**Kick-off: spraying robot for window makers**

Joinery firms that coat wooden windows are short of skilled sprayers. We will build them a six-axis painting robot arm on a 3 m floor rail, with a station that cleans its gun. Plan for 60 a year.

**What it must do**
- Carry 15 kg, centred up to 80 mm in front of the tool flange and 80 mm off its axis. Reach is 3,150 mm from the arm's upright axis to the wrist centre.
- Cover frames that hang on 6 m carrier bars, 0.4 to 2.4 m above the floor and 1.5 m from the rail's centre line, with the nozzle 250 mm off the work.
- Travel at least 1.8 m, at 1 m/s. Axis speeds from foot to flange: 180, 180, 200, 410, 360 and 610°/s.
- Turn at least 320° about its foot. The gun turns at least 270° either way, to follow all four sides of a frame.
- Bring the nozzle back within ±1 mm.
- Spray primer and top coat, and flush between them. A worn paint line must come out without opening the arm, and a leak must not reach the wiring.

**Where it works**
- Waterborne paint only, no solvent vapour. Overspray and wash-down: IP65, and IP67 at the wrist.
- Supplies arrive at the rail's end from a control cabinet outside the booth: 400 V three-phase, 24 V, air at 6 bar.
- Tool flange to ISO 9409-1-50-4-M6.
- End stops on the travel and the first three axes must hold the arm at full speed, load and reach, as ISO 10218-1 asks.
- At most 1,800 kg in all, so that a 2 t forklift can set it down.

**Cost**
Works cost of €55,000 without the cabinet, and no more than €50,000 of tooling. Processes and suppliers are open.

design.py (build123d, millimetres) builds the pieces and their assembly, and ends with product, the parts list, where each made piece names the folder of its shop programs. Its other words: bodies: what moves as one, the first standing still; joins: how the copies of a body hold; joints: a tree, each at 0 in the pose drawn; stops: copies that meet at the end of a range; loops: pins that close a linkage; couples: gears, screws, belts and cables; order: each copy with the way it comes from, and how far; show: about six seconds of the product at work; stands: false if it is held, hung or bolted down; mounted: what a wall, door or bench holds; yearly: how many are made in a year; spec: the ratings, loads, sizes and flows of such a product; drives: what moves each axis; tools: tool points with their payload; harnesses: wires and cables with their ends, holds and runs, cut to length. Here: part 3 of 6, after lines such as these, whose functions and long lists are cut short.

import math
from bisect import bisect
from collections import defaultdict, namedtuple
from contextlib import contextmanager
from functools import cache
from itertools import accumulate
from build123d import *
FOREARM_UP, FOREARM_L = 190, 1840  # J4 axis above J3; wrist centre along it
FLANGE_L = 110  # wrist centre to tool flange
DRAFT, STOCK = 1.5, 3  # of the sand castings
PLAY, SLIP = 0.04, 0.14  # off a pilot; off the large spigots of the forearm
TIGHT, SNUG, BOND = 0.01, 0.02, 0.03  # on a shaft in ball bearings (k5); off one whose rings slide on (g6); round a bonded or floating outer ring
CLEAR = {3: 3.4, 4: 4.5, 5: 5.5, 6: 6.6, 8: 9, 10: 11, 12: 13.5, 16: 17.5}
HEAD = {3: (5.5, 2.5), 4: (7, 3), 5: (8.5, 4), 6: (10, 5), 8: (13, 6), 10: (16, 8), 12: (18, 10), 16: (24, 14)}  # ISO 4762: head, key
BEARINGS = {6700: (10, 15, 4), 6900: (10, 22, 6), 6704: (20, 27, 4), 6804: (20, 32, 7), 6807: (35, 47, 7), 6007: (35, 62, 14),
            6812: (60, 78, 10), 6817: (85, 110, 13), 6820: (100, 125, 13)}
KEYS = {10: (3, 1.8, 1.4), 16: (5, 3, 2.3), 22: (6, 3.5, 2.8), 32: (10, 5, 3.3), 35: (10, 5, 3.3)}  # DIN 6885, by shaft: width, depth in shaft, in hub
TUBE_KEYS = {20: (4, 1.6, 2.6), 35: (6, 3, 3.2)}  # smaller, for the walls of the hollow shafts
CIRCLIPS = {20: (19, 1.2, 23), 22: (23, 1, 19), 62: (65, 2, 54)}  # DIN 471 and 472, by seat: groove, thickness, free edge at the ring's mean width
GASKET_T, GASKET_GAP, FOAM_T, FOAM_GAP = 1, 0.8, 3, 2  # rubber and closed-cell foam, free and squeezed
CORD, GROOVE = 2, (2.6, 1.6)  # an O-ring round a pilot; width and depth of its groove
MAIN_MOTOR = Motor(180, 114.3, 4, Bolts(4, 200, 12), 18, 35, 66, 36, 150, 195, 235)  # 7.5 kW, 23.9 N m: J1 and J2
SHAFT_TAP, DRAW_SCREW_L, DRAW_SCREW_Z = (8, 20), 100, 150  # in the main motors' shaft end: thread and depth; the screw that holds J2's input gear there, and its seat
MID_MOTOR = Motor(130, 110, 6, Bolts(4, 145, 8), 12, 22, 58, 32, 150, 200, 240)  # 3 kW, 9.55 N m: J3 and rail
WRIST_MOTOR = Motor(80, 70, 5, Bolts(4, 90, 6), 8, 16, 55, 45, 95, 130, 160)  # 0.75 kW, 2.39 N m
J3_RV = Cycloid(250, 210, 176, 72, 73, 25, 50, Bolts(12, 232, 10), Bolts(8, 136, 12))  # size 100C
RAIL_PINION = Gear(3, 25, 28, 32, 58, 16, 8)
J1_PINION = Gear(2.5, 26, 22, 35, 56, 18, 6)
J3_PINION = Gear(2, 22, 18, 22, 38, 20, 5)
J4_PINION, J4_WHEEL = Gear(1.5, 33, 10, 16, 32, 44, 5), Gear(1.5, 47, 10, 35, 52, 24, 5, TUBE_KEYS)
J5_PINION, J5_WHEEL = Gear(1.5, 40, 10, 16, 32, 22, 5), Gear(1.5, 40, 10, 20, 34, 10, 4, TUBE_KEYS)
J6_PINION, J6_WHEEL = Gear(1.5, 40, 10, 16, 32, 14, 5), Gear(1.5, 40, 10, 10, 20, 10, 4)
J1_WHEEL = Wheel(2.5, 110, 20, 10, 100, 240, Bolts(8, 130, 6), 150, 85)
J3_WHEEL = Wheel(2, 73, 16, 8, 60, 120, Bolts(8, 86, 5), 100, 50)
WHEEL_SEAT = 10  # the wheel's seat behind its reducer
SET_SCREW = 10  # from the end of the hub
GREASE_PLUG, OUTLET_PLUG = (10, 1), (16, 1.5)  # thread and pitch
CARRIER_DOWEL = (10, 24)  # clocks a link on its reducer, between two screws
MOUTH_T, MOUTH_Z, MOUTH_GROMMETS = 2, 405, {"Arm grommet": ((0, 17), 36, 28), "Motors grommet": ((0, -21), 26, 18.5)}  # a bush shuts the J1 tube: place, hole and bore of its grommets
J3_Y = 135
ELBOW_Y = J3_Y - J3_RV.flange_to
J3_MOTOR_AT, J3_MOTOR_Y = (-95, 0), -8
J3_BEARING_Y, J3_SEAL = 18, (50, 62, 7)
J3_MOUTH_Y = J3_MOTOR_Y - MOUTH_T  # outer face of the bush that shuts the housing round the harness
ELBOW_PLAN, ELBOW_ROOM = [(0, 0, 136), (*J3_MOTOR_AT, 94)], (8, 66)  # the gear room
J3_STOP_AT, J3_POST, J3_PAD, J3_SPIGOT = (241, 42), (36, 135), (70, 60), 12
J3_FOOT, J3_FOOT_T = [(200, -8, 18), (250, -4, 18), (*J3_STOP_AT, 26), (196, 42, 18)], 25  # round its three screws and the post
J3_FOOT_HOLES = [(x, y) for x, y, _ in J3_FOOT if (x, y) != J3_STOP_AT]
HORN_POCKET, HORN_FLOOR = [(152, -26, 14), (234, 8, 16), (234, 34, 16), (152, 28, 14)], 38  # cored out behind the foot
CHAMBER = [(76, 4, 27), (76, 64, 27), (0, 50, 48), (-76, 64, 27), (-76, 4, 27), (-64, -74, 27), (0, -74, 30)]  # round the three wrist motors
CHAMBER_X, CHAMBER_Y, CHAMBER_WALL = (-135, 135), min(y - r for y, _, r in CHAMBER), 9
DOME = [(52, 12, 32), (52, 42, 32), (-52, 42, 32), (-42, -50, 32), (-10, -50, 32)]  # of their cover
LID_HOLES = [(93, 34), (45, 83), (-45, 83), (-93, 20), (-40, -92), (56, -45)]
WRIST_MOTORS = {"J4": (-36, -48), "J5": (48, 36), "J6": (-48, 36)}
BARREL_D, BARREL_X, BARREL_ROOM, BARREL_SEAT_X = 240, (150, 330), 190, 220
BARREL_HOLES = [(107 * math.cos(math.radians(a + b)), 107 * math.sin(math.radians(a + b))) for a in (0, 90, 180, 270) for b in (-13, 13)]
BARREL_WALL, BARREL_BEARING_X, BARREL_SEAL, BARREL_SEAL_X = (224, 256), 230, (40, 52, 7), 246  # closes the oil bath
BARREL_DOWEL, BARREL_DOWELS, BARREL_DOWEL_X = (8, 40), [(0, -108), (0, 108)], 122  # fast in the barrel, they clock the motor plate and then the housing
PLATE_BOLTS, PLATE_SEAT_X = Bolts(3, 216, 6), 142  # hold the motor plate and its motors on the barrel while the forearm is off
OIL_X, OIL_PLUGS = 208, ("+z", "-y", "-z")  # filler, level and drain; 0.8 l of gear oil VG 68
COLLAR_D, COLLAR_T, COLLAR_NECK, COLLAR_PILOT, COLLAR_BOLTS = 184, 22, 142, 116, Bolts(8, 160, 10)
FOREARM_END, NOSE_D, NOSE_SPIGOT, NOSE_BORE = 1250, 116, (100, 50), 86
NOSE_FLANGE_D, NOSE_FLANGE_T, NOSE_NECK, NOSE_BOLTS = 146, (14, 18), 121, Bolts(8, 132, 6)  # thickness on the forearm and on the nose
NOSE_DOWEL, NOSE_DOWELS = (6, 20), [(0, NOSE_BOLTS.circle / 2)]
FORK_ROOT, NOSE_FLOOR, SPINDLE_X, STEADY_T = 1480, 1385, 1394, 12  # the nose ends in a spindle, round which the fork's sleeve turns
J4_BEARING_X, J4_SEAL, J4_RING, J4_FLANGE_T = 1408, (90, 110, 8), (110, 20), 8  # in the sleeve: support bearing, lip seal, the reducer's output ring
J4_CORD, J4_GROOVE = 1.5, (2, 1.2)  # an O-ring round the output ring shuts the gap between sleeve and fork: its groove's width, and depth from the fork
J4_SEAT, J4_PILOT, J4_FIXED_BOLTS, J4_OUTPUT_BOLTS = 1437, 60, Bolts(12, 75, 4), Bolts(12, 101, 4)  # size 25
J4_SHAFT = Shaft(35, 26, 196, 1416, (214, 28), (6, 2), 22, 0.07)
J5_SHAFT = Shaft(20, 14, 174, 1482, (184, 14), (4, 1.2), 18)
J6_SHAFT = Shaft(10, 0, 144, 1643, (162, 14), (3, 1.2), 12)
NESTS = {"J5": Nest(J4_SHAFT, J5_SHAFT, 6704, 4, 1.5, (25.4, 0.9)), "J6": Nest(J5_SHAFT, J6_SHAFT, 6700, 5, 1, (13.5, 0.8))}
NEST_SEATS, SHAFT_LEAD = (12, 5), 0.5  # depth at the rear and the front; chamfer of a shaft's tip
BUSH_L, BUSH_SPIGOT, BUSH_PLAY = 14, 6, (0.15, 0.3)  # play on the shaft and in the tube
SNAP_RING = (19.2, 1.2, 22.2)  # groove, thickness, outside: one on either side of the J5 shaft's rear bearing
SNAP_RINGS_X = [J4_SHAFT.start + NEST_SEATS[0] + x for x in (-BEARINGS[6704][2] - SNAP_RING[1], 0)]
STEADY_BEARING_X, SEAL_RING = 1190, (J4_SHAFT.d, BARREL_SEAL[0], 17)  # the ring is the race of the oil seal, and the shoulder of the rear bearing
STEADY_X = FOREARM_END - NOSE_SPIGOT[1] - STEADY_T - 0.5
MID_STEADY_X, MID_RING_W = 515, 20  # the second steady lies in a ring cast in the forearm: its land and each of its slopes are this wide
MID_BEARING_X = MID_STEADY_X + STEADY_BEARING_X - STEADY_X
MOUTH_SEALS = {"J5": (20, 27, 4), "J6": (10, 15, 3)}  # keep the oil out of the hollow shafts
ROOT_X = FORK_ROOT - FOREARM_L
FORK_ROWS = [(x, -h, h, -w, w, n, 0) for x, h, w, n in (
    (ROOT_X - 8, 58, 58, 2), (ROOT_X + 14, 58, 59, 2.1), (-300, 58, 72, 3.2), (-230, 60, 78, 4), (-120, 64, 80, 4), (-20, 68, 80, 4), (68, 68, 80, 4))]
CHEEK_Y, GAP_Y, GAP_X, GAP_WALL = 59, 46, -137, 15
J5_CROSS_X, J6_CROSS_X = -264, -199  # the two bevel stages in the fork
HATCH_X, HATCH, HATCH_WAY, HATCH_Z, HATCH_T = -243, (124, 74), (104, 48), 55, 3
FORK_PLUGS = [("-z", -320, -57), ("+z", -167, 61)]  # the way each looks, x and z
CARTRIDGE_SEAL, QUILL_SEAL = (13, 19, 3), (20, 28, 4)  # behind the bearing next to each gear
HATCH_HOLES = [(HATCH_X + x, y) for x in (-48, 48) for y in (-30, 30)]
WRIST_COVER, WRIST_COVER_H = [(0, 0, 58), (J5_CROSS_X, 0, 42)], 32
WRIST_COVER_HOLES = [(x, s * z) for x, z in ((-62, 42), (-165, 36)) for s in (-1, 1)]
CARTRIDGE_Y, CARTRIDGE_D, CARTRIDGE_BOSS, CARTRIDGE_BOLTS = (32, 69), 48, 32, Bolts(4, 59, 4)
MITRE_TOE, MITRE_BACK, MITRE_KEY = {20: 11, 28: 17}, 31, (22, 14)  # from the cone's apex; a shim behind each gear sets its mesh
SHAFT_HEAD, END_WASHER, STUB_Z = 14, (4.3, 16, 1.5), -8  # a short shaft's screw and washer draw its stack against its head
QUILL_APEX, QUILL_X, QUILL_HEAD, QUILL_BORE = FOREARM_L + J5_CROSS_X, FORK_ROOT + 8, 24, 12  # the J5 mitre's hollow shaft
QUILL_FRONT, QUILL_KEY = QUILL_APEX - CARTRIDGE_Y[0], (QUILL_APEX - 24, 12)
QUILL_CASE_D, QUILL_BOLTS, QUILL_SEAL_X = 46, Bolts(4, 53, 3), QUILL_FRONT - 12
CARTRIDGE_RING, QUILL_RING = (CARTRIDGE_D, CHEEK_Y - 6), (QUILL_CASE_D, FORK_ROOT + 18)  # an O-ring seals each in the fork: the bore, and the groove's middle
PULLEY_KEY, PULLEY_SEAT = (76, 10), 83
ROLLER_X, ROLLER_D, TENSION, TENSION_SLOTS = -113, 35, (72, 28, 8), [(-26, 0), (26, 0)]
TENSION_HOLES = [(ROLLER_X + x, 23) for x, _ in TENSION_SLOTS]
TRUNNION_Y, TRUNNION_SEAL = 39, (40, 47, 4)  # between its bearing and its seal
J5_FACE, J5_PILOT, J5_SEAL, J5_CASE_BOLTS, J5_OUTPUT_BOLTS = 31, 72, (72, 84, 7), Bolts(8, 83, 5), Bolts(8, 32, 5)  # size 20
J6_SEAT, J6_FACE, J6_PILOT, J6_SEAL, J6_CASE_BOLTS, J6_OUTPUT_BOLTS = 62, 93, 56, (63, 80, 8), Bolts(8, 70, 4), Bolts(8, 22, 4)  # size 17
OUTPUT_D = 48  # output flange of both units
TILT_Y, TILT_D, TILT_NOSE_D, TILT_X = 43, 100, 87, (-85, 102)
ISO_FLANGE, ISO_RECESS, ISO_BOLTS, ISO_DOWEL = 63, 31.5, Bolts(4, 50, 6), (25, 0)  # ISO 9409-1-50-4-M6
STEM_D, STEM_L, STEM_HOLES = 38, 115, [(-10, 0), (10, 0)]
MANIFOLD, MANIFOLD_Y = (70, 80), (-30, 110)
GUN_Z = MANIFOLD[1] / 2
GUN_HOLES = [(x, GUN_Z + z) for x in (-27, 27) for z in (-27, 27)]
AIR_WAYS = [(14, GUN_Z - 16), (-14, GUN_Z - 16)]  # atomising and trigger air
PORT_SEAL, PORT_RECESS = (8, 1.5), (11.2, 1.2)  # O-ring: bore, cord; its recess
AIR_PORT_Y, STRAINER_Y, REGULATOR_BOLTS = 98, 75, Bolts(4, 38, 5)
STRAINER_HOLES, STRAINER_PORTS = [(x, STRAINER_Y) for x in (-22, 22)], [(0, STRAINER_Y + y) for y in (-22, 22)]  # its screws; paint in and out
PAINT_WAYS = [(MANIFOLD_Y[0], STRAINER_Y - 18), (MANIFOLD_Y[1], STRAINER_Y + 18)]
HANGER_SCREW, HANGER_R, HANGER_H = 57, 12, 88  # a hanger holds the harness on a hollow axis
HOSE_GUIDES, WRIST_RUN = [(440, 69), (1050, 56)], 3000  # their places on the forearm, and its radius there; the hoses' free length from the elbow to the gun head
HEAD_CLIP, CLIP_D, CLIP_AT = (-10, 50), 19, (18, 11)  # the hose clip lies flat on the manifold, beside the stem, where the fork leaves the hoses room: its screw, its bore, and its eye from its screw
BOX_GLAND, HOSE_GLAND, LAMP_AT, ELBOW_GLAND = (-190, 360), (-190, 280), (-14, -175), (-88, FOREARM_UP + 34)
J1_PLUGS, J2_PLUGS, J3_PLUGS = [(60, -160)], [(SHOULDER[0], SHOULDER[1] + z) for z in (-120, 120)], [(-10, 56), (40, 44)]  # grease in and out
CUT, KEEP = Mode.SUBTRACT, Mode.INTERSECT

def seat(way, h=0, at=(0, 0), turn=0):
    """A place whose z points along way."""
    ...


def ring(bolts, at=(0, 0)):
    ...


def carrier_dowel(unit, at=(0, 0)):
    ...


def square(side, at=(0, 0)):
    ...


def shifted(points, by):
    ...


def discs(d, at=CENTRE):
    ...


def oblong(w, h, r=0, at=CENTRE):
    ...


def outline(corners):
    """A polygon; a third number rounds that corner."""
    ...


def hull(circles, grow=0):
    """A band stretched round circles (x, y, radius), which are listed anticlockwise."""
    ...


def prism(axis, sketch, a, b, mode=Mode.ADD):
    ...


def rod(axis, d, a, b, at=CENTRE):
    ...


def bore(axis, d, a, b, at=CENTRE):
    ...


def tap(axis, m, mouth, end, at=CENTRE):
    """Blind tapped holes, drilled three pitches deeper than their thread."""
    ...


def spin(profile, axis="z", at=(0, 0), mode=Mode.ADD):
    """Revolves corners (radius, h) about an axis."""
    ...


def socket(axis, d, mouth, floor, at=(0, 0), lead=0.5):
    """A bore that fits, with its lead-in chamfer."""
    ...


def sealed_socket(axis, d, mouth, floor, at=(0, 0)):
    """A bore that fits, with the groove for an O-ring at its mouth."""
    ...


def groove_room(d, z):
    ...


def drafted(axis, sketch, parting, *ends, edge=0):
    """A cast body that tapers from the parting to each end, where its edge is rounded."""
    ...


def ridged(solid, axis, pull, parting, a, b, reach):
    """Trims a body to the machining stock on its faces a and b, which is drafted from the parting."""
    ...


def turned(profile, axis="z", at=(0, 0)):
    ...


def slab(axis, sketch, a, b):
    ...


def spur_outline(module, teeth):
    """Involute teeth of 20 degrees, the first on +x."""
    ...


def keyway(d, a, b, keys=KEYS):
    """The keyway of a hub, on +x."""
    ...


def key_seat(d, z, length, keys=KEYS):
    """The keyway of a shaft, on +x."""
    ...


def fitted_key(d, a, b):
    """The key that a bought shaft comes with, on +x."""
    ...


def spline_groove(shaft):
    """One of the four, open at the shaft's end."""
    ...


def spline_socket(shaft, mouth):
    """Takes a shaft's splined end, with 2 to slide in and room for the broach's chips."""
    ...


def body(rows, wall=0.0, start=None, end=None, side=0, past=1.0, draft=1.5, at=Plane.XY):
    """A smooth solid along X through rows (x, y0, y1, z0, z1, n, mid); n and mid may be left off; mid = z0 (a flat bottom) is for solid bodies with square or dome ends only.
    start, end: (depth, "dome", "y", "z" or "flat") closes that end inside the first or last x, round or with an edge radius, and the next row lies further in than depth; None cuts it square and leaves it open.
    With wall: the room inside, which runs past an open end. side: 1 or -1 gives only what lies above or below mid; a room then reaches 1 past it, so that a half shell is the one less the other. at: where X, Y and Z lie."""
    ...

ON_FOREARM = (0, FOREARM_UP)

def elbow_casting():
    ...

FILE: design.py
@cache
def elbow_cores():
    rear, front = CHAMBER_X
    with BuildPart() as motors:
        prism("x", hull(shifted(CHAMBER, ON_FOREARM), -CHAMBER_WALL), rear + 20, front + 30)
        prism("x", hull(shifted(CHAMBER, ON_FOREARM), -20), rear - 30, rear + 20)
    with BuildPart() as gears:
        prism("y", hull(ELBOW_PLAN, -14), *ELBOW_ROOM)
        fillet(gears.edges().filter_by(Plane.XZ), 5)
        bore("y", J3_RV.flange + 10, 55, ELBOW_Y)  # ring for the reducer's screws
        prism("x", hull(shifted(CHAMBER, ON_FOREARM)), rear - 60, front, CUT)
        bore("y", 98, 0, J3_BEARING_Y + BEARINGS[6812][2] + STOCK)
        bore("y", 22, 0, J3_MOTOR_Y + 33, ring(MID_MOTOR.bolts, J3_MOTOR_AT))
        rod("y", J3_WHEEL.tube - STOCK, J3_MOTOR_Y - STOCK, ELBOW_Y)
        rod("y", J3_RV.pilot - 2 * STOCK, 54, ELBOW_Y + 30)
    return motors.part, gears.part, drafted("y", hull(HORN_POCKET), 0, -20, HORN_FLOOR, edge=6)


def make_elbow_housing():
    rear, front = CHAMBER_X
    _, outer, width = BEARINGS[6812]
    with BuildPart() as p:
        add(elbow_casting())
        add(list(elbow_cores()), mode=CUT)
        bore("x", BARREL_D + 4, front, front + 10, [ON_FOREARM])
        tap("x", 8, front, front - 18, shifted(BARREL_HOLES, ON_FOREARM))
        bore("x", BARREL_DOWEL[0], BARREL_DOWEL_X - 3, front, shifted(BARREL_DOWELS, ON_FOREARM))
        prism("x", hull(shifted(CHAMBER, ON_FOREARM), 2), rear - 60, rear, CUT)
        tap("x", 5, rear, rear + 12, shifted(LID_HOLES, ON_FOREARM))
        bore("y", J3_RV.flange + 20, ELBOW_Y, ELBOW_Y + 10)
        prism("y", hull(J3_FOOT, 5), ELBOW_Y, ELBOW_Y + 10, CUT)
        tap("y", 10, ELBOW_Y, ELBOW_Y - 18, ring(J3_RV.case_bolts))
        tap("y", 12, ELBOW_Y, ELBOW_Y - 28, J3_FOOT_HOLES)
        socket("y", J3_POST[0], ELBOW_Y, ELBOW_Y - J3_SPIGOT - 1, J3_STOP_AT)
        socket("y", J3_RV.pilot, ELBOW_Y, J3_Y - J3_RV.length - 2, lead=1)
        socket("y", outer + BOND, J3_BEARING_Y + width + STOCK, J3_BEARING_Y)
        bore("y", 70, J3_BEARING_Y - 2, J3_BEARING_Y)
        bore("y", J3_SEAL[1], J3_BEARING_Y - 2 - J3_SEAL[2], J3_BEARING_Y)
        bore("y", J3_WHEEL.tube + 3, -20, J3_BEARING_Y)
        prism("y", oblong(220, 140, at=[(J3_MOTOR_AT[0] + 40, 0)]), -20, J3_MOTOR_Y, CUT)
        sealed_socket("y", MID_MOTOR.pilot, J3_MOTOR_Y, J3_MOTOR_Y + 7, J3_MOTOR_AT)
        bore("y", 54, J3_MOTOR_Y, 35, [J3_MOTOR_AT])
        tap("y", 8, J3_MOTOR_Y, J3_MOTOR_Y + 21, ring(MID_MOTOR.bolts, J3_MOTOR_AT))
        tap("y", 6, J3_MOTOR_Y, J3_MOTOR_Y + 10, [(0, -HANGER_SCREW)])
        bore("y", 10, J3_MOTOR_Y, 35, J3_PLUGS)
        bore("y", 32, CHAMBER_Y, -60, [ELBOW_GLAND])
    return p.part

def make_elbow_mouth_bush():
    """Bonded in the elbow's face, it turns with the harness, whose sleeve, potted inside, passes it in greased lips; its outer face lies at z = 0."""
    r, inner, end = (J3_WHEEL.tube + 3 - PLAY) / 2, J3_WHEEL.tube / 2 - 4, J3_MOUTH_Y + 1
    with BuildPart() as p:
        spin([(0, -MOUTH_T), (inner, -MOUTH_T), (inner, end), (r, end), (r, -1), (r - 1, 0), (0, 0)])
        bore("z", MOUTH_GROMMETS["Arm grommet"][1], -MOUTH_T, 0)
    return p.part


def make_stop_post():
    """Meets the upper arm past either end of J3's range; it passes through its foot, and its end is the spigot."""
    r, length = J3_POST[0] / 2 - 0.1, J3_POST[1]
    return turned([(0, -J3_SPIGOT), (r - 1, -J3_SPIGOT), (r, 1 - J3_SPIGOT), (r, length - 1), (r - 1, length), (0, length)])


def make_stop_foot():
    with BuildPart() as p:
        prism("y", hull(J3_FOOT), 0, J3_FOOT_T)
        bore("y", J3_POST[0], 0, J3_FOOT_T, [J3_STOP_AT])
        bore("y", CLEAR[12], 0, J3_FOOT_T, J3_FOOT_HOLES)
    return p.part


@cache
def motor_cover_casting():
    """Its joint face lies at x = 0, its dome toward -x."""
    with BuildPart() as p:
        add(drafted("x", hull(CHAMBER), STOCK, -10, edge=3))
        add(drafted("x", hull(DOME), 0, -45, edge=22))
    return p.part


@cache
def motor_cover_core():
    return drafted("x", hull(DOME, -6), STOCK, -39, edge=16)


def make_motor_cover():
    with BuildPart() as p:
        add(motor_cover_casting())
        add(motor_cover_core(), mode=CUT)
        bore("x", 400, 0, 10)
        bore("x", CLEAR[5], -10, 0, LID_HOLES)
        bore("x", 11, -10, -8, LID_HOLES)
    return p.part


def make_cover_gasket():
    with BuildPart() as p:
        prism("x", hull(CHAMBER) - hull(CHAMBER, -20), 0, GASKET_T)
        bore("x", CLEAR[5], 0, GASKET_T, LID_HOLES)
    return p.part


def make_motor_plate():
    """The partition between the motors and their gears."""
    back, front, r, pilot = CHAMBER_X[1], BARREL_X[0], BARREL_D / 2, (BARREL_ROOM - SLIP) / 2
    outer, end = BEARINGS[6900][1], front + 4.5
    with BuildPart() as p:
        spin([(0, back), (r - 1, back), (r, back + 1), (r, front - 1), (r - 1, front), (pilot, front), (pilot, end - 0.5), (pilot - 0.5, end), (0, end)], "x")
        socket("x", outer + BOND, end, J6_SHAFT.start)
        bore("x", CIRCLIPS[outer][0], front, front + CIRCLIPS[outer][1] + 0.1)
        bore("x", outer - 4, J6_SHAFT.start - 2, front)
        bore("x", BARREL_DOWEL[0], back, front, BARREL_DOWELS)
        for at in WRIST_MOTORS.values():
            sealed_socket("x", WRIST_MOTOR.pilot, back, back + 6, at)
            bore("x", 65, back, end, [at])
            bore("x", WRIST_MOTOR.bolts.m, back, end, ring(WRIST_MOTOR.bolts, at))
        bore("x", CLEAR[8], back, front, BARREL_HOLES)
        bore("x", CLEAR[PLATE_BOLTS.m], back, front, ring(PLATE_BOLTS))
        bore("x", 11, back, PLATE_SEAT_X, ring(PLATE_BOLTS))
    return p.part


@cache
def gear_barrel_casting():
    (back, front), r, neck = BARREL_X, BARREL_D / 2 + STOCK, COLLAR_D / 2 + STOCK
    return ridged(turned([(0, back - 10), (r, back - 10), (r, 280), (neck, 308), (neck, front + 10), (0, front + 10)], "x"), "x", "z", 0, back, front, r)


@cache
def gear_barrel_core():
    (back, front), room, mouth = BARREL_X, BARREL_ROOM / 2 - STOCK, COLLAR_PILOT / 2 - STOCK
    wall = (BARREL_WALL[0] - STOCK, BARREL_WALL[1])
    return turned([(0, back - 40), (room, back - 40), (room, wall[0], 6), (22, wall[0]), (22, wall[1]), (38, wall[1]), (50, wall[1] - 14), (88, wall[1] - 14, 8), (88, 272, 12), (mouth, 302, 12), (mouth, front + 40), (0, front + 40)], "x")


def make_gear_barrel():
    """Houses the three spur pairs in their oil bath, and carries the forearm."""
    (back, front), r, neck = BARREL_X, BARREL_D / 2, COLLAR_D / 2
    _, outer, width = BEARINGS[6007]
    with BuildPart() as p:
        add(gear_barrel_casting())
        add(gear_barrel_core(), mode=CUT)
        spin([(0, back), (r - 1, back), (r, back + 1), (r, 276, 40), (neck, 304, 8), (neck, front - 1), (neck - 1, front), (0, front)], "x", mode=KEEP)
        sealed_socket("x", BARREL_ROOM, back, BARREL_WALL[0])
        socket("x", outer + BOND, BARREL_WALL[0], BARREL_BEARING_X + width)
        bore("x", CIRCLIPS[outer][0], BARREL_BEARING_X - CIRCLIPS[outer][1] - 0.1, BARREL_BEARING_X)
        socket("x", BARREL_SEAL[1], BARREL_BEARING_X + width, BARREL_SEAL_X + BARREL_SEAL[2])
        bore("x", BARREL_SEAL[1] - 3, back, front)
        bore("x", BARREL_DOWEL[0], back, BARREL_DOWEL_X + BARREL_DOWEL[1] + 3, BARREL_DOWELS)
        tap("x", PLATE_BOLTS.m, back, back + 14, ring(PLATE_BOLTS))
        for way in OIL_PLUGS:
            add(seat(way, 0, (OIL_X, 0)) * slab("z", discs(10), 0, r), mode=CUT)
        sealed_socket("x", COLLAR_PILOT, front, front - 8)
        tap("x", COLLAR_BOLTS.m, front, front - 22, ring(COLLAR_BOLTS))
        bore("x", CLEAR[8], back, front, BARREL_HOLES)
        bore("x", 15, BARREL_SEAT_X, front, BARREL_HOLES)
    return p.part


# ================================================================ Forearm
@cache
def forearm_casting():
    root, r, back, rim = BARREL_X[1], COLLAR_D / 2, FOREARM_END - NOSE_FLANGE_T[0], NOSE_FLANGE_D / 2
    return ridged(turned([(0, root - 12), (COLLAR_PILOT / 2 + STOCK, root - 12), (COLLAR_PILOT / 2 + STOCK, root - 5), (r, root - 2), (r, root + COLLAR_T + 1, 3), (69, root + COLLAR_T + 3, 2),
                          (69, 480, 500), (56, 1000, 500), (56, 1130, 20), (59, 1150, 20), (59, back - 3, 1), (rim, back - 2, 2), (rim, FOREARM_END + 6), (0, FOREARM_END + 6)], "x"), "x", "z", 0, root - 6, FOREARM_END, r)


@cache
def forearm_core():
    root, waist = BARREL_X[1], [(r, MID_STEADY_X + k * MID_RING_W) for k, r in enumerate((60.5, 47, 47, 59), -1)]
    return turned([(0, root - 40), (52, root - 40), (52, root + 20), (61, root + 50), (61, 480), *waist, (48, 1000), (48, 1130), (47, 1150), (47, FOREARM_END + 30), (0, FOREARM_END + 30)], "x")


def make_forearm():
    root, pilot, back = BARREL_X[1], (COLLAR_PILOT - SLIP) / 2, FOREARM_END - NOSE_FLANGE_T[0]
    with BuildPart() as p:
        add(forearm_casting())
        add(forearm_core(), mode=CUT)
        spin([(0, root - 6), (pilot - 0.5, root - 6), (pilot, root - 5.5), (pilot, root), (COLLAR_D, root), (COLLAR_D, FOREARM_END), (0, FOREARM_END)], "x", mode=KEEP)
        sealed_socket("x", NOSE_SPIGOT[0], FOREARM_END, STEADY_X)
        bore("x", NOSE_SPIGOT[0], root, MID_STEADY_X + STEADY_T)
        bore("x", CLEAR[10], root, root + 30, ring(COLLAR_BOLTS))
        bore("y", 5, -COLLAR_D / 2, 0, [(x, 0) for x, _ in HOSE_GUIDES])
        prism("x", discs(2 * COLLAR_D) - discs(COLLAR_NECK), root + COLLAR_T, root + COLLAR_T + 5, CUT)
        prism("x", discs(2 * COLLAR_D) - discs(NOSE_NECK), back - 5, back, CUT)
        bore("x", CLEAR[NOSE_BOLTS.m], back, FOREARM_END, ring(NOSE_BOLTS))
        bore("x", NOSE_DOWEL[0], back, FOREARM_END, NOSE_DOWELS)
    return p.part


def make_forearm_nose():
    """Spigoted, dowelled and flanged to the forearm; with its eight screws out, the wrist draws off as a unit."""
    r, spigot, inner, start = NOSE_D / 2, (NOSE_SPIGOT[0] - SLIP) / 2, NOSE_BORE / 2, FOREARM_END - NOSE_SPIGOT[1]
    spindle, pilot, rim, front = (BEARINGS[6817][0] - SNUG) / 2, J4_PILOT / 2, NOSE_FLANGE_D / 2, FOREARM_END + NOSE_FLANGE_T[1]
    with BuildPart() as p:
        spin([(inner + 0.5, start), (spigot - 1, start), (spigot, start + 1), (spigot, FOREARM_END), (rim, FOREARM_END), (rim, front - 1), (rim - 1, front), (r, front, 3), (r, SPINDLE_X),
              (spindle, SPINDLE_X), (spindle, J4_SEAT - 1), (spindle - 1, J4_SEAT), (pilot + 0.5, J4_SEAT), (pilot, J4_SEAT - 0.5), (pilot, NOSE_FLOOR), (inner, NOSE_FLOOR), (inner, start + 0.5)], "x")
        bore("x", CLEAR[4], NOSE_FLOOR, J4_SEAT, ring(J4_FIXED_BOLTS))
        bore("x", NOSE_BOLTS.m, FOREARM_END, front, ring(NOSE_BOLTS))
        bore("x", NOSE_DOWEL[0], FOREARM_END, front, NOSE_DOWELS)
    return p.part


def make_seal_race(stock=0):
    """The hardened land of the J4 seal; stock: left for grinding."""
    inner, r = BEARINGS[6817][0] / 2 + BOND / 2 - stock, J4_SEAL[0] / 2 + stock
    return turned([(inner, SPINDLE_X + 1 + stock), (inner + 1 + stock, SPINDLE_X), (r, SPINDLE_X), (r, J4_BEARING_X - 1 - stock), (r - 1 - stock, J4_BEARING_X), (inner, J4_BEARING_X)])


def make_j4_sleeve():
    """Turns with the fork. Its bearing, 52 behind the reducer's own, takes about half of the wrist's tilting moment of 400 N m at most."""
    r, fit, start, back = NOSE_D / 2, (J4_RING[0] + BOND) / 2, SPINDLE_X + 1, FORK_ROOT - J4_RING[1]
    ledge, end, lip, floor = J4_BEARING_X + BEARINGS[6817][2], FORK_ROOT - 0.2, J4_RING[0] / 2 + J4_GROOVE[0], FORK_ROOT - J4_GROOVE[1]
    with BuildPart() as p:
        spin([(fit + 0.5, start), (r, start), (r, end), (lip, end), (lip, floor), (fit + 0.3, floor), (fit, floor - 0.3), (fit, back), (44, back), (44, back - J4_FLANGE_T), (54.25, back - J4_FLANGE_T),
              (54.25, ledge), (fit, ledge), (fit, start + 0.5)])
        bore("z", CLEAR[4], back - J4_FLANGE_T, back, ring(J4_OUTPUT_BOLTS))
    return p.part


def make_shaft_steady():
    """One lies on the floor of the forearm's socket and one in its ring; a bearing of the outer shaft floats in each."""
    r, fit = (NOSE_SPIGOT[0] - PLAY) / 2, (BEARINGS[6807][1] + BOND) / 2
    return turned([(fit + 1, 0), (r - 1, 0), (r, 1), (r, STEADY_T), (fit, STEADY_T), (fit, 1)])


def shoulders(tube):
    """Of the bearing seats in a hollow shaft's two ends."""
    return tube.start + NEST_SEATS[0], tube.end - NEST_SEATS[1]


def drive_shaft(shaft, lands, keys, bearing=None):
    """lands: the diameter of each length, and where it begins; bearing: those in its ends."""
    *skin, (tip, _) = [(d / 2, z) for (d, begins), end in zip(lands, [z for _, z in lands[1:]] + [shaft.end]) for z in (begins, end)]
    with BuildPart() as p:
        spin([(shaft.bore / 2, shaft.start), *skin, (tip, shaft.end - 3 * SHAFT_LEAD), (tip - SHAFT_LEAD, shaft.end), (shaft.bore / 2, shaft.end)])
        if bearing:
            for mouth, floor in zip((shaft.start, shaft.end), shoulders(shaft)):
                socket("z", BEARINGS[bearing][1] + BOND, mouth, floor)
        with PolarLocations(0, 4):
            add(slab("x", spline_groove(shaft), shaft.d / 2 - shaft.spline[1], shaft.d), mode=CUT)
        key_seat(shaft.d, *shaft.key, keys)
    return p.part


J4_LANDS = [(J4_SHAFT.d + fit, z) for fit, z in ((-SNUG, J4_SHAFT.start), (TIGHT, BARREL_BEARING_X), (-SNUG, BARREL_BEARING_X + BEARINGS[6007][2] + SEAL_RING[2]),
                                                 (TIGHT, MID_BEARING_X), (-SNUG, STEADY_BEARING_X + 10))]
J5_LANDS = [(J5_SHAFT.d - SNUG, J5_SHAFT.start)]
J6_LANDS = [(J6_SHAFT.d - SNUG, J6_SHAFT.start)]


def make_j4_shaft():
    return drive_shaft(J4_SHAFT, J4_LANDS, TUBE_KEYS, NESTS["J5"].bearing)


def make_j5_shaft():
    groove, t, free = SNAP_RING
    with BuildPart() as p:
        add(drive_shaft(J5_SHAFT, J5_LANDS, TUBE_KEYS, NESTS["J6"].bearing))
        for z in SNAP_RINGS_X:
            prism("z", discs(free) - discs(groove), z - 0.05, z + t + 0.05, CUT)
    return p.part


def make_j6_shaft():
    return drive_shaft(J6_SHAFT, J6_LANDS, KEYS)


def steady_ring(nest):
    """Bore and cord of a bush's O-ring, which the tube squeezes by a fifth."""
    return nest.tube.bore - 1.6 * nest.cord, nest.cord


def steady_bush(nest):
    """A spacer is crimped on each spigot, whose funnel finds the shaft's tip."""
    inner, r, (groove, cord), spigot = (nest.shaft.d + BUSH_PLAY[0]) / 2, (nest.tube.bore - BUSH_PLAY[1]) / 2, steady_ring(nest), nest.spacer[0] / 2 - nest.spacer[1]
    half = [(inner, -2), (spigot - 0.5, -BUSH_SPIGOT), (spigot, -BUSH_SPIGOT), (spigot, 0), (r, 0)]
    with BuildPart() as p:
        spin(half + [(x, BUSH_L - z) for x, z in half[::-1]])
        prism("z", discs(nest.tube.bore) - discs(groove), BUSH_L / 2 - 0.7 * cord, BUSH_L / 2 + 0.7 * cord, CUT)
    return p.part


def spacer_length(nest):
    """The string keeps a little end play between the bearings, as it grows more than the tube."""
    rear, front = shoulders(nest.tube)
    return (front - rear - 2 - nest.bushes * BUSH_L) // (nest.bushes + 1)


def steady_spacer(nest):
    d, wall = nest.spacer
    return make_sleeve(d - 2 * wall, d, spacer_length(nest))


def make_j5_steady():
    return steady_bush(NESTS["J5"])


def make_j6_steady():
    return steady_bush(NESTS["J6"])


def make_j5_spacer():
    return steady_spacer(NESTS["J5"])


def make_j6_spacer():
    return steady_spacer(NESTS["J6"])


# ================================================================ Wrist
@cache
def wrist_fork_casting():
    with BuildPart() as p:
        add(ridged(body(FORK_ROWS, end=(68, "z"), at=Plane.XZ), "x", "y", 0, ROOT_X, 100, 80))
        prism("y", oblong(1000, 300), -CHEEK_Y - STOCK, CHEEK_Y + STOCK, KEEP)
    return p.part


@cache
def wrist_fork_cores():
    with BuildPart() as gears:
        prism("x", oblong(84, 88, 28), ROOT_X + 24, GAP_X - GAP_WALL)
        prism("z", oblong(*HATCH_WAY, 10, [(HATCH_X, 0)]), 0, 90)
    with BuildPart() as gap:
        prism("z", oblong(300, 2 * GAP_Y, 16, [(GAP_X + 150, 0)]), -100, 100)
    return gears.part, gap.part


CARTRIDGES = [(1, J5_CROSS_X), (-1, J6_CROSS_X), (-1, 0)]  # side and place of the three cross shafts


def make_wrist_fork():
    front = J6_CROSS_X + CHEEK_Y
    with BuildPart() as p:
        add(wrist_fork_casting())
        add(list(wrist_fork_cores()), mode=CUT)
        prism("y", oblong(600, 300, at=[(ROOT_X + 300, 0)]), -CHEEK_Y, CHEEK_Y, KEEP)
        socket("x", J4_PILOT, ROOT_X, ROOT_X + 12)
        socket("x", QUILL_CASE_D, ROOT_X + 12, ROOT_X + 30)
        tap("x", QUILL_BOLTS.m, ROOT_X + 12, ROOT_X + 20, ring(QUILL_BOLTS))
        prism("x", oblong(80, 200), front, GAP_X + 16, CUT)
        socket("x", CARTRIDGE_D, front, GAP_X - GAP_WALL - 1)
        bore("x", CARTRIDGE_BOLTS.m, front, GAP_X - GAP_WALL - 1, ring(CARTRIDGE_BOLTS))
        tap("x", 4, ROOT_X, ROOT_X + 14, ring(J4_OUTPUT_BOLTS))
        prism("z", oblong(HATCH[0] + 2, HATCH[1] + 2, 11, [(HATCH_X, 0)]), HATCH_Z, 80, CUT)
        tap("z", 4, HATCH_Z, HATCH_Z - 9, HATCH_HOLES)
        for _, x, z in FORK_PLUGS:
            bore("z", GREASE_PLUG[0], 0, 2 * z, [(x, 0)])
        socket("y", J5_PILOT, CHEEK_Y, 0)
        bore("y", J5_CASE_BOLTS.m, 0, CHEEK_Y, ring(J5_CASE_BOLTS))
        for side, x in CARTRIDGES:
            socket("y", CARTRIDGE_D, side * CHEEK_Y, side * 30, (x, 0))
            tap("y", 4, side * CHEEK_Y, side * (CHEEK_Y - (10 if x else 15)), ring(CARTRIDGE_BOLTS, (x, 0)))
        for side in (-1, 1):
            bore("y", 5, side * CHEEK_Y, side * 30, TENSION_HOLES[1:])
            tap("y", 5, side * CHEEK_Y, side * (CHEEK_Y - 10), TENSION_HOLES[:1])
            for at in WRIST_COVER_HOLES:
                tap("y", 5, side * CHEEK_Y, side * (CHEEK_Y - (11 if at[0] < GAP_X else 15)), [at])
    return p.part


def make_fork_hatch():
    with BuildPart() as p:
        prism("z", oblong(*HATCH, 10, [(HATCH_X, 0)]), 0, HATCH_T)
        bore("z", CLEAR[4], 0, HATCH_T, HATCH_HOLES)
    return p.part


def make_hatch_gasket():
    with BuildPart() as p:
        prism("z", oblong(*HATCH, 10, [(HATCH_X, 0)]) - oblong(*HATCH_WAY, 10, [(HATCH_X, 0)]), 0, GASKET_T)
        bore("z", CLEAR[4], 0, GASKET_T, HATCH_HOLES)
    return p.part


def make_belt_gasket():
    with BuildPart() as p:
        prism("z", hull(WRIST_COVER) - hull(WRIST_COVER, -6), 0, FOAM_T)
        rod("z", 17, 0, FOAM_T, WRIST_COVER_HOLES)
        bore("z", 9.4, 0, FOAM_T, WRIST_COVER_HOLES)
    return p.part


def make_wrist_cover():
    """Covers the belt on either cheek; its four feet set the gasket's squeeze."""
    with BuildPart() as p:
        add(drafted("z", hull(WRIST_COVER), FOAM_GAP, WRIST_COVER_H, edge=16))
        with BuildPart(mode=CUT):
            add(drafted("z", hull(WRIST_COVER, -3), FOAM_GAP, WRIST_COVER_H - 3, edge=13))
            bore("z", 16, 0, WRIST_COVER_H, WRIST_COVER_HOLES)
        rod("z", 9, 0, FOAM_GAP, WRIST_COVER_HOLES)
        bore("z", CLEAR[5], 0, WRIST_COVER_H, WRIST_COVER_HOLES)
        bore("z", 10, 21, WRIST_COVER_H, WRIST_COVER_HOLES)
    return p.part


def make_bearing_cartridge():
    """Carries a cross shaft; on the wrist's axis its nose is the tilt body's trunnion."""
    (start, end), r, nose, (_, outer, width) = CARTRIDGE_Y, (CARTRIDGE_D - PLAY) / 2, (BEARINGS[6807][0] + TIGHT) / 2, BEARINGS[6900]
    with BuildPart() as p:
        spin([(0, start), (nose - 0.5, start), (nose, start + 0.5), (nose, TRUNNION_Y), (TRUNNION_SEAL[0] / 2, TRUNNION_Y), (TRUNNION_SEAL[0] / 2, GAP_Y), (r - 0.5, GAP_Y), (r, GAP_Y + 0.5), (r, CHEEK_Y),
              (35, CHEEK_Y), (35, CHEEK_Y + 4), (CARTRIDGE_BOSS / 2, CHEEK_Y + 4), (CARTRIDGE_BOSS / 2, end), (0, end)])
        socket("z", outer + BOND, start, start + width)
        socket("z", outer + BOND, end, end - width)
        socket("z", CARTRIDGE_SEAL[1], start + width, end, lead=0.3)
        add(groove_room(*CARTRIDGE_RING), mode=CUT)
        bore("z", CLEAR[4], CHEEK_Y, end, ring(CARTRIDGE_BOLTS))
    return p.part


SPACER_Z = CARTRIDGE_Y[0] + BEARINGS[6900][2], CARTRIDGE_Y[1] - BEARINGS[6900][2]


def make_spacer_sleeve():
    """Lies between the inner rings of a cartridge's two bearings; it is the seal's race, and is sealed on its shaft with retaining compound."""
    return make_sleeve(10.2, CARTRIDGE_SEAL[0], SPACER_Z[1] - SPACER_Z[0])


def make_tension_arm():
    """Slid across the belt until its roller has taken up the slack, and clamped by two screws."""
    with BuildPart() as p:
        prism("z", oblong(*TENSION[:2], 4), 0, TENSION[2])
        prism("z", oblong(5.8, 15, 2.9, TENSION_SLOTS), 0, TENSION[2], CUT)
        bore("z", 6, 0, TENSION[2])
    return p.part


def headed_shaft(d, head, back, shoulder, end, hole=0, stock=0):
    """A short shaft; stock: left on its journal for grinding."""
    r = (d + TIGHT) / 2
    return turned([(hole / 2, back), (head / 2, back), (head / 2, shoulder), (r + stock, shoulder), (r + stock, end - 0.5 - stock), (r - 0.5, end), (hole / 2, end)])


CROSS_SHAFT = (10, SHAFT_HEAD, MITRE_TOE[20] - 2, MITRE_TOE[20], PULLEY_SEAT - 0.5)
J6_STUB = (10, SHAFT_HEAD, STUB_Z, MITRE_TOE[20], CARTRIDGE_Y[1] - 0.5)
J5_QUILL = (J5_SHAFT.d, QUILL_HEAD, J5_SHAFT.end - J5_SHAFT.spline_l, QUILL_X, QUILL_APEX - MITRE_TOE[28] + 3, QUILL_BORE)
TIP_SEAL_X = J5_QUILL[4] - MOUTH_SEALS["J6"][2] - 0.5  # in the quill's tip; the J6 shaft is hardened under it


def make_cross_shaft():
    with BuildPart() as p:
        add(headed_shaft(*CROSS_SHAFT))
        key_seat(10, *MITRE_KEY)
        key_seat(10, *PULLEY_KEY)
        tap("z", 4, CROSS_SHAFT[4], CROSS_SHAFT[4] - 10)
    return p.part


def make_j6_stub():
    """Carries the J6 driving mitre next to its own two bearings; the long shaft plugs into its head."""
    with BuildPart() as p:
        add(headed_shaft(*J6_STUB))
        spline_socket(J6_SHAFT._replace(end=J6_SHAFT.end - FOREARM_L - J6_CROSS_X), STUB_Z)
        key_seat(10, *MITRE_KEY)
        tap("z", 4, J6_STUB[4], J6_STUB[4] - 10)
    return p.part


def make_j5_quill():
    """Carries the J5 driving mitre; the middle shaft plugs into its head, and the inner one passes through."""
    (groove, t, free), toe = CIRCLIPS[J5_SHAFT.d], QUILL_APEX - MITRE_TOE[28]
    with BuildPart() as p:
        add(headed_shaft(*J5_QUILL))
        spline_socket(J5_SHAFT, J5_QUILL[2])
        socket("z", MOUTH_SEALS["J6"][1], J5_QUILL[4], TIP_SEAL_X)
        key_seat(J5_SHAFT.d, *QUILL_KEY, TUBE_KEYS)
        prism("z", discs(free) - discs(groove), toe, toe + t + 0.1, CUT)
    return p.part


def make_quill_case():
    """Holds the quill's two bearings in the fork's root."""
    r, rim, face, (_, outer, width) = (QUILL_CASE_D - PLAY) / 2, J4_PILOT / 2 - 0.3, FORK_ROOT + 12, BEARINGS[6804]
    with BuildPart() as p:
        spin([(0, QUILL_X), (rim, QUILL_X), (rim, face), (r, face), (r, face + 12), (r - 3, face + 15), (r - 3, QUILL_FRONT), (0, QUILL_FRONT)])
        socket("z", outer + BOND, QUILL_X, QUILL_X + width)
        socket("z", outer + BOND, QUILL_FRONT, QUILL_FRONT - width)
        socket("z", QUILL_SEAL[1], QUILL_FRONT - width, QUILL_X, lead=0.3)
        add(groove_room(*QUILL_RING), mode=CUT)
        bore("z", CLEAR[QUILL_BOLTS.m], QUILL_X, face, ring(QUILL_BOLTS))
    return p.part


def make_cartridge_cap():
    """Closes the cartridge that looks into the fork's gap."""
    face, top, boss = CHEEK_Y + 4, CARTRIDGE_Y[1] + 7, CARTRIDGE_BOSS / 2
    rim, ledge = boss + GROOVE[0], face + GROOVE[1]
    with BuildPart() as p:
        spin([(0, top - 2), (boss + 0.2, top - 2), (boss + 0.2, ledge + 0.3), (boss + 0.5, ledge), (rim, ledge), (rim, face), (35, face), (35, face + 3), (20, face + 3), (20, top - 1), (19, top), (0, top)])
        bore("z", CLEAR[4], face, top, ring(CARTRIDGE_BOLTS))
    return p.part


@cache
def tilt_body_casting():
    tail, nose = TILT_X
    with BuildPart() as p:
        add(ridged(slab("y", discs(TILT_D), -60, 60), "y", "z", 0, -TILT_Y, TILT_Y, TILT_D / 2))
        add(ridged(turned([(0, tail), (28, tail + 5, 18), (37, -20), (37, 30), (TILT_NOSE_D / 2, 56, 10), (TILT_NOSE_D / 2, nose + 8), (0, nose + 8)], "x"), "x", "z", 0, 2 * tail, nose, 45))
    return p.part


@cache
def tilt_body_core():
    with BuildPart() as p:
        spin([(0, TILT_X[0] + 9), (20, TILT_X[0] + 11, 12), (20, 36), (25, 44), (25, J6_SEAT + STOCK), (37, J6_SEAT + STOCK), (37, TILT_X[1] + 30), (0, TILT_X[1] + 30)], "x")
        rod("y", 36, -TILT_Y - 30, 0)
    return p.part


def make_tilt_body():
    nose, (_, outer, width) = TILT_X[1], BEARINGS[6807]
    with BuildPart() as p:
        add(tilt_body_casting())
        add(tilt_body_core(), mode=CUT)
        prism("y", oblong(2 * nose, 200), -TILT_Y, TILT_Y, KEEP)
        socket("y", J5_SEAL[1], TILT_Y, J5_FACE + 3)
        socket("y", OUTPUT_D, J5_FACE + 3, J5_FACE)
        socket("y", outer + BOND, -TILT_Y, width - TRUNNION_Y)
        bore("y", outer - 4, -TILT_Y, J5_FACE - 8)
        bore("y", CLEAR[5], 0, J5_FACE, ring(J5_OUTPUT_BOLTS))
        socket("x", J6_SEAL[1], nose, J6_SEAT)
        socket("x", J6_PILOT, J6_SEAT, J6_SEAT - 18)
        tap("x", 4, J6_SEAT, J6_SEAT - 10, ring(J6_CASE_BOLTS))
        bore("z", 10, -TILT_D, TILT_D)  # grease in and out
    return p.part


def make_tool_flange():
    """ISO 9409-1-50-4-M6; its face lies at z = 0."""
    r, back = ISO_FLANGE / 2, J6_FACE - FLANGE_L
    with BuildPart() as p:
        spin([(0, back - 2), (r - 0.5, back - 2), (r, back - 1), (r, -1), (r - 1, 0), (0, 0)])
        socket("z", OUTPUT_D, back - 2, back)
        socket("z", ISO_RECESS, 0, -10)
        bore("z", CLEAR[4], back, 0, ring(J6_OUTPUT_BOLTS))
        tap("z", ISO_BOLTS.m, 0, -10, ring(ISO_BOLTS))
        bore("z", 6, -8, 0, [ISO_DOWEL])
    return p.part


# ================================================================ Gun head
def make_gun_stem():
    r, pilot = ISO_FLANGE / 2, (ISO_RECESS - PLAY) / 2
    with BuildPart() as p:
        spin([(0, -5), (pilot - 0.5, -5), (pilot, -4.5), (pilot, 0), (r, 0), (r, 11), (r - 1, 12), (STEM_D / 2, 12), (STEM_D / 2, STEM_L + 3.5), (STEM_D / 2 - 0.5, STEM_L + 4), (0, STEM_L + 4)])
        bore("z", CLEAR[6], 0, 12, ring(ISO_BOLTS))
        bore("z", 6.1, 0, 12, [ISO_DOWEL])
        tap("z", 8, STEM_L + 4, STEM_L - 16, STEM_HOLES)
    return p.part


def make_gun_manifold():
    """Carries the gun, and leads air, and paint by way of the strainer, to its back."""
    (w, h), (back, front) = MANIFOLD, MANIFOLD_Y
    with BuildPart() as p:
        prism("y", oblong(w, h, at=[(0, h / 2)]), back, front)
        socket("z", STEM_D + PLAY, 0, 4)
        bore("z", CLEAR[8], 0, h, STEM_HOLES)
        bore("z", 15, h - 12, h, STEM_HOLES)
        tap("y", REGULATOR_BOLTS.m, back, back + 12, ring(REGULATOR_BOLTS, (0, GUN_Z)))
        for way in PAINT_WAYS:
            bore("y", 7, *way, [(0, GUN_Z)])
        bore("z", 5.5, GUN_Z, h, STRAINER_PORTS)
        bore("y", 4.5, AIR_PORT_Y, front, AIR_WAYS)
        bore("z", 10, 0, 12, [(x, AIR_PORT_Y) for x, _ in AIR_WAYS])
        bore("z", 8.5, 0, AIR_WAYS[0][1] + 4, [(x, AIR_PORT_Y) for x, _ in AIR_WAYS])
        tap("y", 5, front, front - 12, GUN_HOLES)
        tap("z", 6, h, h - 14, STRAINER_HOLES)
        tap("z", 6, 0, 10, [HEAD_CLIP])
    return p.part

def make_spray_gun():
    """An automatic air gun for a manifold; it sprays along +y."""
    axis = (0, GUN_Z)
    with BuildPart() as p:
        prism("y", oblong(68, 68, 6, [axis]), 0, 10)
        prism("y", oblong(44, 56, 6, [axis]), 10, 85)
        spin([(0, 85), (17, 85), (14, 112), (0, 112)], "y", axis)
        for y in (30, 62):  # fan and needle knobs
            spin([(0, GUN_Z - 66), (8, GUN_Z - 66), (8, GUN_Z - 52), (4, GUN_Z - 50), (4, GUN_Z - 20), (0, GUN_Z - 20)], "z", (0, y))
        bore("y", CLEAR[5], 0, 10, GUN_HOLES)
        bore("y", 4, 0, 112, [axis])
        bore("y", 4, 0, 20, AIR_WAYS)  # the air ways and the needle behind these ports are left out
        bore("y", PORT_RECESS[0], 0, PORT_RECESS[1], [axis, *AIR_WAYS])
    return p.part


def make_air_cap():
    with BuildPart() as p:
        spin([(1, 0), (22, 0), (22, 18), (16, 24), (3, 24), (1, 28)])
        for side in (-1, 1):
            prism("y", outline([(side * 8, 23), (side * 17, 23), (side * 17, 38), (side * 13, 38)]), -5, 5)
    return p.part


def make_paint_regulator():
    """Flanged to the manifold over an O-ring; paint comes in at its side."""
    with BuildPart() as p:
        spin([(0, 0), (24, 0), (24, 24), (42, 28), (42, 52, 6), (20, 62), (14, 62), (14, 72, 3), (0, 72)])
        rod("x", 16, -36, 0, [(0, 12)])
        bore("z", 6, 0, 15)
        bore("x", 6, -36, 0, [(0, 12)])
        bore("z", PORT_RECESS[0], 0, PORT_RECESS[1])
        bore("z", CLEAR[REGULATOR_BOLTS.m], 0, 50, ring(REGULATOR_BOLTS))
        bore("z", 9.5, 50, 72, ring(REGULATOR_BOLTS))
    return p.part


def make_paint_strainer():
    with BuildPart() as p:
        prism("z", oblong(64, 80, 6, [(0, STRAINER_Y)]), 0, 56)
        fillet(p.edges().group_by(Axis.Z)[-1], 4)
        bore("z", CLEAR[6], 0, 56, STRAINER_HOLES)
        bore("z", 11, 48, 56, STRAINER_HOLES)
        bore("z", 5.5, 0, 28, STRAINER_PORTS)
        bore("y", 20, STRAINER_Y - 28, STRAINER_Y + 28, [(0, 28)])
        bore("z", PORT_RECESS[0], 0, PORT_RECESS[1], STRAINER_PORTS)
    return p.part


# ================================================================ Spur gears
def set_screw_z(gear):
    return gear.width + max(gear.hub_l - SET_SCREW, gear.hub_l / 2)


def hub_gear(gear):
    end = gear.width + gear.hub_l
    with BuildPart() as p:
        rod("z", gear.module * (gear.teeth + 3), 0, gear.width)
        rod("z", gear.hub, gear.width, end)
        socket("z", gear.bore, 0, end)
        socket("z", gear.bore, end, 0)
        keyway(gear.bore, 0, end, gear.keys)
        bore("x", gear.screw, 0, gear.hub, [(0, set_screw_z(gear))])
        prism("z", spur_outline(gear.module, gear.teeth), -1, end + 1, KEEP)
    return p.part


def centre_wheel(wheel):
    with BuildPart() as p:
        rod("z", wheel.module * (wheel.teeth + 3), 0, wheel.width)
        bore("z", wheel.recess, wheel.web, wheel.width)
        socket("z", wheel.bore, 0, wheel.width)
        bore("z", CLEAR[wheel.bolts.m], 0, wheel.web, ring(wheel.bolts))
        prism("z", spur_outline(wheel.module, wheel.teeth), -1, wheel.width + 1, KEEP)
    return p.part


def make_rail_pinion():
    return hub_gear(RAIL_PINION)


def make_j1_pinion():
    return hub_gear(J1_PINION)


def make_j3_pinion():
    return hub_gear(J3_PINION)


def make_j4_pinion():
    return hub_gear(J4_PINION)


def make_j5_pinion():
    return hub_gear(J5_PINION)


def make_j6_pinion():
    return hub_gear(J6_PINION)


def make_j4_wheel():
    return hub_gear(J4_WHEEL)


def make_j5_wheel():
    return hub_gear(J5_WHEEL)


def make_j6_wheel():
    return hub_gear(J6_WHEEL)


def make_j1_wheel():
    return centre_wheel(J1_WHEEL)


def make_j3_wheel():
    return centre_wheel(J3_WHEEL)


# ================================================================ Bought: servomotors (flange face at z = 0, shaft to +z)
def motor_outline(motor):
    with BuildSketch() as s:
        add(oblong(motor.frame - 2, motor.frame - 2))
        add(discs(0.26 * motor.frame, square(0.86 * motor.frame)), mode=CUT)
        add(discs(1.16 * motor.frame), mode=KEEP)
    return s.sketch


def motor_sockets(motor):
    """Mouths of the power and the encoder socket."""
    if motor is WRIST_MOTOR:
        return Vector(32, 0, -motor.brake), Vector(0, 0, -motor.encoder)
    return Vector(motor.frame / 2 + 16, 0, -(motor.stator + motor.brake) / 2), Vector(0.3 * motor.frame + 16, 0, -(motor.brake + motor.encoder) / 2)


def make_motor_stator(motor):
    neck, air = motor.shaft / 2 + 1.05, 0.25 * motor.frame + 0.5
    with BuildPart() as p:
        prism("z", oblong(motor.frame, motor.frame, motor.frame / 8), -motor.flange, 0)
        prism("z", motor_outline(motor), -motor.stator, -motor.flange)
        rod("z", motor.pilot - PLAY, 0, motor.pilot_l)
        bore("z", CLEAR[motor.bolts.m], -motor.flange, 0, ring(motor.bolts))
        spin([(0, motor.pilot_l), (neck, motor.pilot_l), (neck, -20), (air, -20), (air, 12 - motor.stator), (neck, 12 - motor.stator), (neck, -motor.stator), (0, -motor.stator)], mode=CUT)
    return p.part


def make_motor_rotor(motor):
    r, neck, magnets = (motor.shaft - PLAY) / 2, motor.shaft / 2 + 1, 0.25 * motor.frame
    rear, disc = 12.1 - motor.stator, -motor.stator - 4
    with BuildPart() as p:
        spin([(0, motor.shaft_l), (r - 0.5, motor.shaft_l), (r, motor.shaft_l - 0.5), (r, 4), (neck, 4), (neck, -20.1), (magnets, -20.1), (magnets, rear), (neck, rear), (neck, disc),
              (1.2 * magnets, disc), (1.2 * magnets, disc - 5), (5, disc - 5), (5, -motor.brake - 8), (0.7 * magnets, -motor.brake - 8), (0.7 * magnets, -motor.brake - 10), (0, -motor.brake - 10)])
        fitted_key(motor.shaft, motor.shaft_l - 2 - motor.key_l, motor.shaft_l - 2)
        if motor is MAIN_MOTOR:
            bore("z", SHAFT_TAP[0], motor.shaft_l - SHAFT_TAP[1], motor.shaft_l)
    return p.part


def make_motor_brake(motor):
    mouth = motor_sockets(motor)[0]
    with BuildPart() as p:
        prism("z", motor_outline(motor), -motor.brake, -motor.stator)
        bore("z", 0.6 * motor.frame + 2, -motor.stator - 9.3, -motor.stator)
        bore("z", 12, -motor.brake, -motor.stator)
        if motor is WRIST_MOTOR:
            prism("z", oblong(10, 14.2, at=[(mouth.X, 0)]), mouth.Z, mouth.Z + 9.5, CUT)
        else:
            rod("x", 27, motor.frame / 2 - 2, mouth.X, [(0, mouth.Z)])
    return p.part


def make_motor_encoder(motor):
    mouth, r = motor_sockets(motor)[1], 0.3 * motor.frame
    with BuildPart() as p:
        spin([(0, -motor.encoder), (r, -motor.encoder, 5), (r, -motor.brake), (r - 3, -motor.brake), (r - 3, -motor.brake - 12), (0, -motor.brake - 12)])
        if motor is WRIST_MOTOR:
            prism("z", oblong(7.3, 10.3), mouth.Z, mouth.Z + 6.5, CUT)
        else:
            rod("x", 15, r - 2, mouth.X, [(0, mouth.Z)])
    return p.part


# ================================================================ Bought: cycloidal reducers (output face at z = 0)
def cycloid_rings(unit):
    """Inner and outer radius of the two main bearings, and where each begins and ends."""
    return unit.output / 2 - 12, unit.output / 2 + 8, (0.24 * unit.length, 0.40 * unit.length), (0.74 * unit.length, 0.90 * unit.length)


def make_cycloid_case(unit):
    _, outer, first, second = cycloid_rings(unit)
    body_r, lip, groove = (unit.pilot - PLAY) / 2, unit.output / 2 + 10, unit.flange_to + 6
    with BuildPart() as p:
        spin([(lip, 7), (body_r, 7), (body_r, unit.flange_from), (unit.flange / 2, unit.flange_from), (unit.flange / 2, unit.flange_to), (body_r, unit.flange_to),
              (body_r, groove), (body_r - 2.4, groove), (body_r - 2.4, groove + 4), (body_r, groove + 4), (body_r, unit.length - 3), (body_r - 1, unit.length - 2),
              (outer, unit.length - 2), (outer, second[0]), (outer - 6, second[0]), (outer - 6, first[1]), (outer, first[1]), (outer, 16), (lip, 16)])
        bore("z", CLEAR[unit.case_bolts.m], unit.flange_from, unit.flange_to, ring(unit.case_bolts))
    return p.part


def make_cycloid_carrier(unit):
    inner, _, first, second = cycloid_rings(unit)
    r, hole, waist = (unit.output - PLAY) / 2, unit.bore / 2, inner - PLAY
    with BuildPart() as p:
        spin([(hole, 0), (r - 1, 0), (r, 1), (r, first[0] - PLAY), (waist, first[0] - PLAY), (waist, second[1] + PLAY), (r, second[1] + PLAY), (r, unit.length), (hole, unit.length)])
        bore("z", unit.output_bolts.m, 0, 2 * unit.output_bolts.m, ring(unit.output_bolts))
        bore("z", CARRIER_DOWEL[0], 0, CARRIER_DOWEL[1] / 2, carrier_dowel(unit))
        bore("z", 56, unit.length - 14, unit.length)
        prism("z", discs(unit.bore + 24) - discs(unit.bore + 16), 0, 2.4, CUT)  # for an O-ring
    return p.part


def make_main_bearing(unit):
    inner, outer, (start, end), _ = cycloid_rings(unit)
    return make_sleeve(2 * inner, 2 * outer, end - start)


def make_centre_gear(unit, wheel, end):
    r, hole, face = unit.bore / 2 - 0.05, wheel.tube / 2 + 1.5, unit.length + WHEEL_SEAT
    with BuildPart() as p:
        spin([(hole, unit.length / 2), (r, unit.length / 2), (r, face - 8), (wheel.flange / 2, face - 8), (wheel.flange / 2, face), ((wheel.bore + TIGHT) / 2, face), ((wheel.bore + TIGHT) / 2, end), (hole, end)])
        bore("z", wheel.bolts.m, face - 8, face, ring(wheel.bolts))
    return p.part


def make_j2_input_gear():
    """Slides onto the motor's keyed shaft; a screw through it draws it against the shaft's end."""
    mouth, tip, m = 20, 160, SHAFT_TAP[0]
    with BuildPart() as p:
        spin([(0, mouth), (26, mouth), (26, 72), (16, 72), (16, tip), (0, tip)])
        socket("z", MAIN_MOTOR.shaft, mouth, MAIN_MOTOR.shaft_l)
        keyway(MAIN_MOTOR.shaft, mouth, MAIN_MOTOR.shaft_l)
        bore("z", CLEAR[m], mouth, tip)
        bore("z", HEAD[m][0] + 2, DRAW_SCREW_Z, tip)
    return p.part


# ================================================================ Bought: strain wave reducers (z along the joint's axis)
def make_j4_circular_spline():
    pilot, face = (J4_PILOT - PLAY) / 2, FORK_ROOT
    with BuildPart() as p:
        spin([(19.05, J4_SEAT - 5), (pilot, J4_SEAT - 5), (pilot, J4_SEAT), (42.5, J4_SEAT), (42.5, face - 17), (46, face - 13), (42.5, face - 9), (42.5, face - 6), (31, face - 6), (31, J4_SEAT + 6), (19.05, J4_SEAT + 6)])
        bore("z", 4, J4_SEAT, J4_SEAT + 10, ring(J4_FIXED_BOLTS))
    return p.part


def make_j4_flexspline():
    pilot, face = (J4_PILOT - PLAY) / 2, FORK_ROOT
    with BuildPart() as p:
        spin([(19.5, face + 4), (pilot, face + 4), (pilot, face), (J4_RING[0] / 2, face), (J4_RING[0] / 2, face - J4_RING[1]), (42.55, face - J4_RING[1]), (42.55, face - 17), (46.07, face - 13), (42.55, face - 9), (42.55, face - 5),
              (30.8, face - 5), (30.8, J4_SEAT + 7), (30, J4_SEAT + 7), (30, face - 5), (19.5, face - 5)])
        bore("z", CLEAR[4], face - J4_RING[1], face, ring(J4_OUTPUT_BOLTS))
    return p.part


def make_j4_wave_generator():
    mouth = J4_SHAFT.end - J4_SHAFT.spline_l
    with BuildPart() as p:
        spin([(14.5, mouth), (24, mouth), (24, J4_SEAT - 5.1), (19, J4_SEAT - 5.1), (19, J4_SEAT + 6.1), (29.5, J4_SEAT + 6.1), (29.5, J4_SEAT + 18), (19, J4_SEAT + 18), (19, FORK_ROOT + 4), (14.5, FORK_ROOT + 4)])
        spline_socket(J4_SHAFT, mouth)
    return p.part


def make_circular_spline(barrel, flange, seat_z, tail, tail_z, bolts):
    """The case of a cup unit; its output face lies at z = 0, its input toward +z."""
    r, out = (barrel - PLAY) / 2, OUTPUT_D / 2 + 0.03
    with BuildPart() as p:
        spin([(out, 4), (r, 4), (r, seat_z[0]), (flange / 2, seat_z[0]), (flange / 2, seat_z[1]), ((tail - PLAY) / 2, seat_z[1]), ((tail - PLAY) / 2, tail_z), (7.05, tail_z), (7.05, 34),
              (out, 34), (out, 15), (out + 4, 11), (out, 7)])
        bore("z", CLEAR[bolts.m], *seat_z, ring(bolts))
    return p.part


def make_flexspline(bolts):
    r = (OUTPUT_D - PLAY) / 2
    with BuildPart() as p:
        spin([(0, 0), (r, 0), (r, 7), (r + 4, 11), (r, 15), (r, 33), (r - 0.8, 33), (r - 0.8, 14), (0, 14)])
        bore("z", bolts.m, 0, 11, ring(bolts))
    return p.part


J5_INPUT = (37, CARTRIDGE_Y[1] - J5_FACE, CROSS_SHAFT[4] - J5_FACE, PULLEY_KEY[0] - J5_FACE, PULLEY_KEY[1])
J6_INPUT = (42, J6_FACE - CARTRIDGE_Y[0], J6_FACE - MITRE_TOE[20] - 0.5, J6_FACE - MITRE_KEY[0], MITRE_KEY[1])
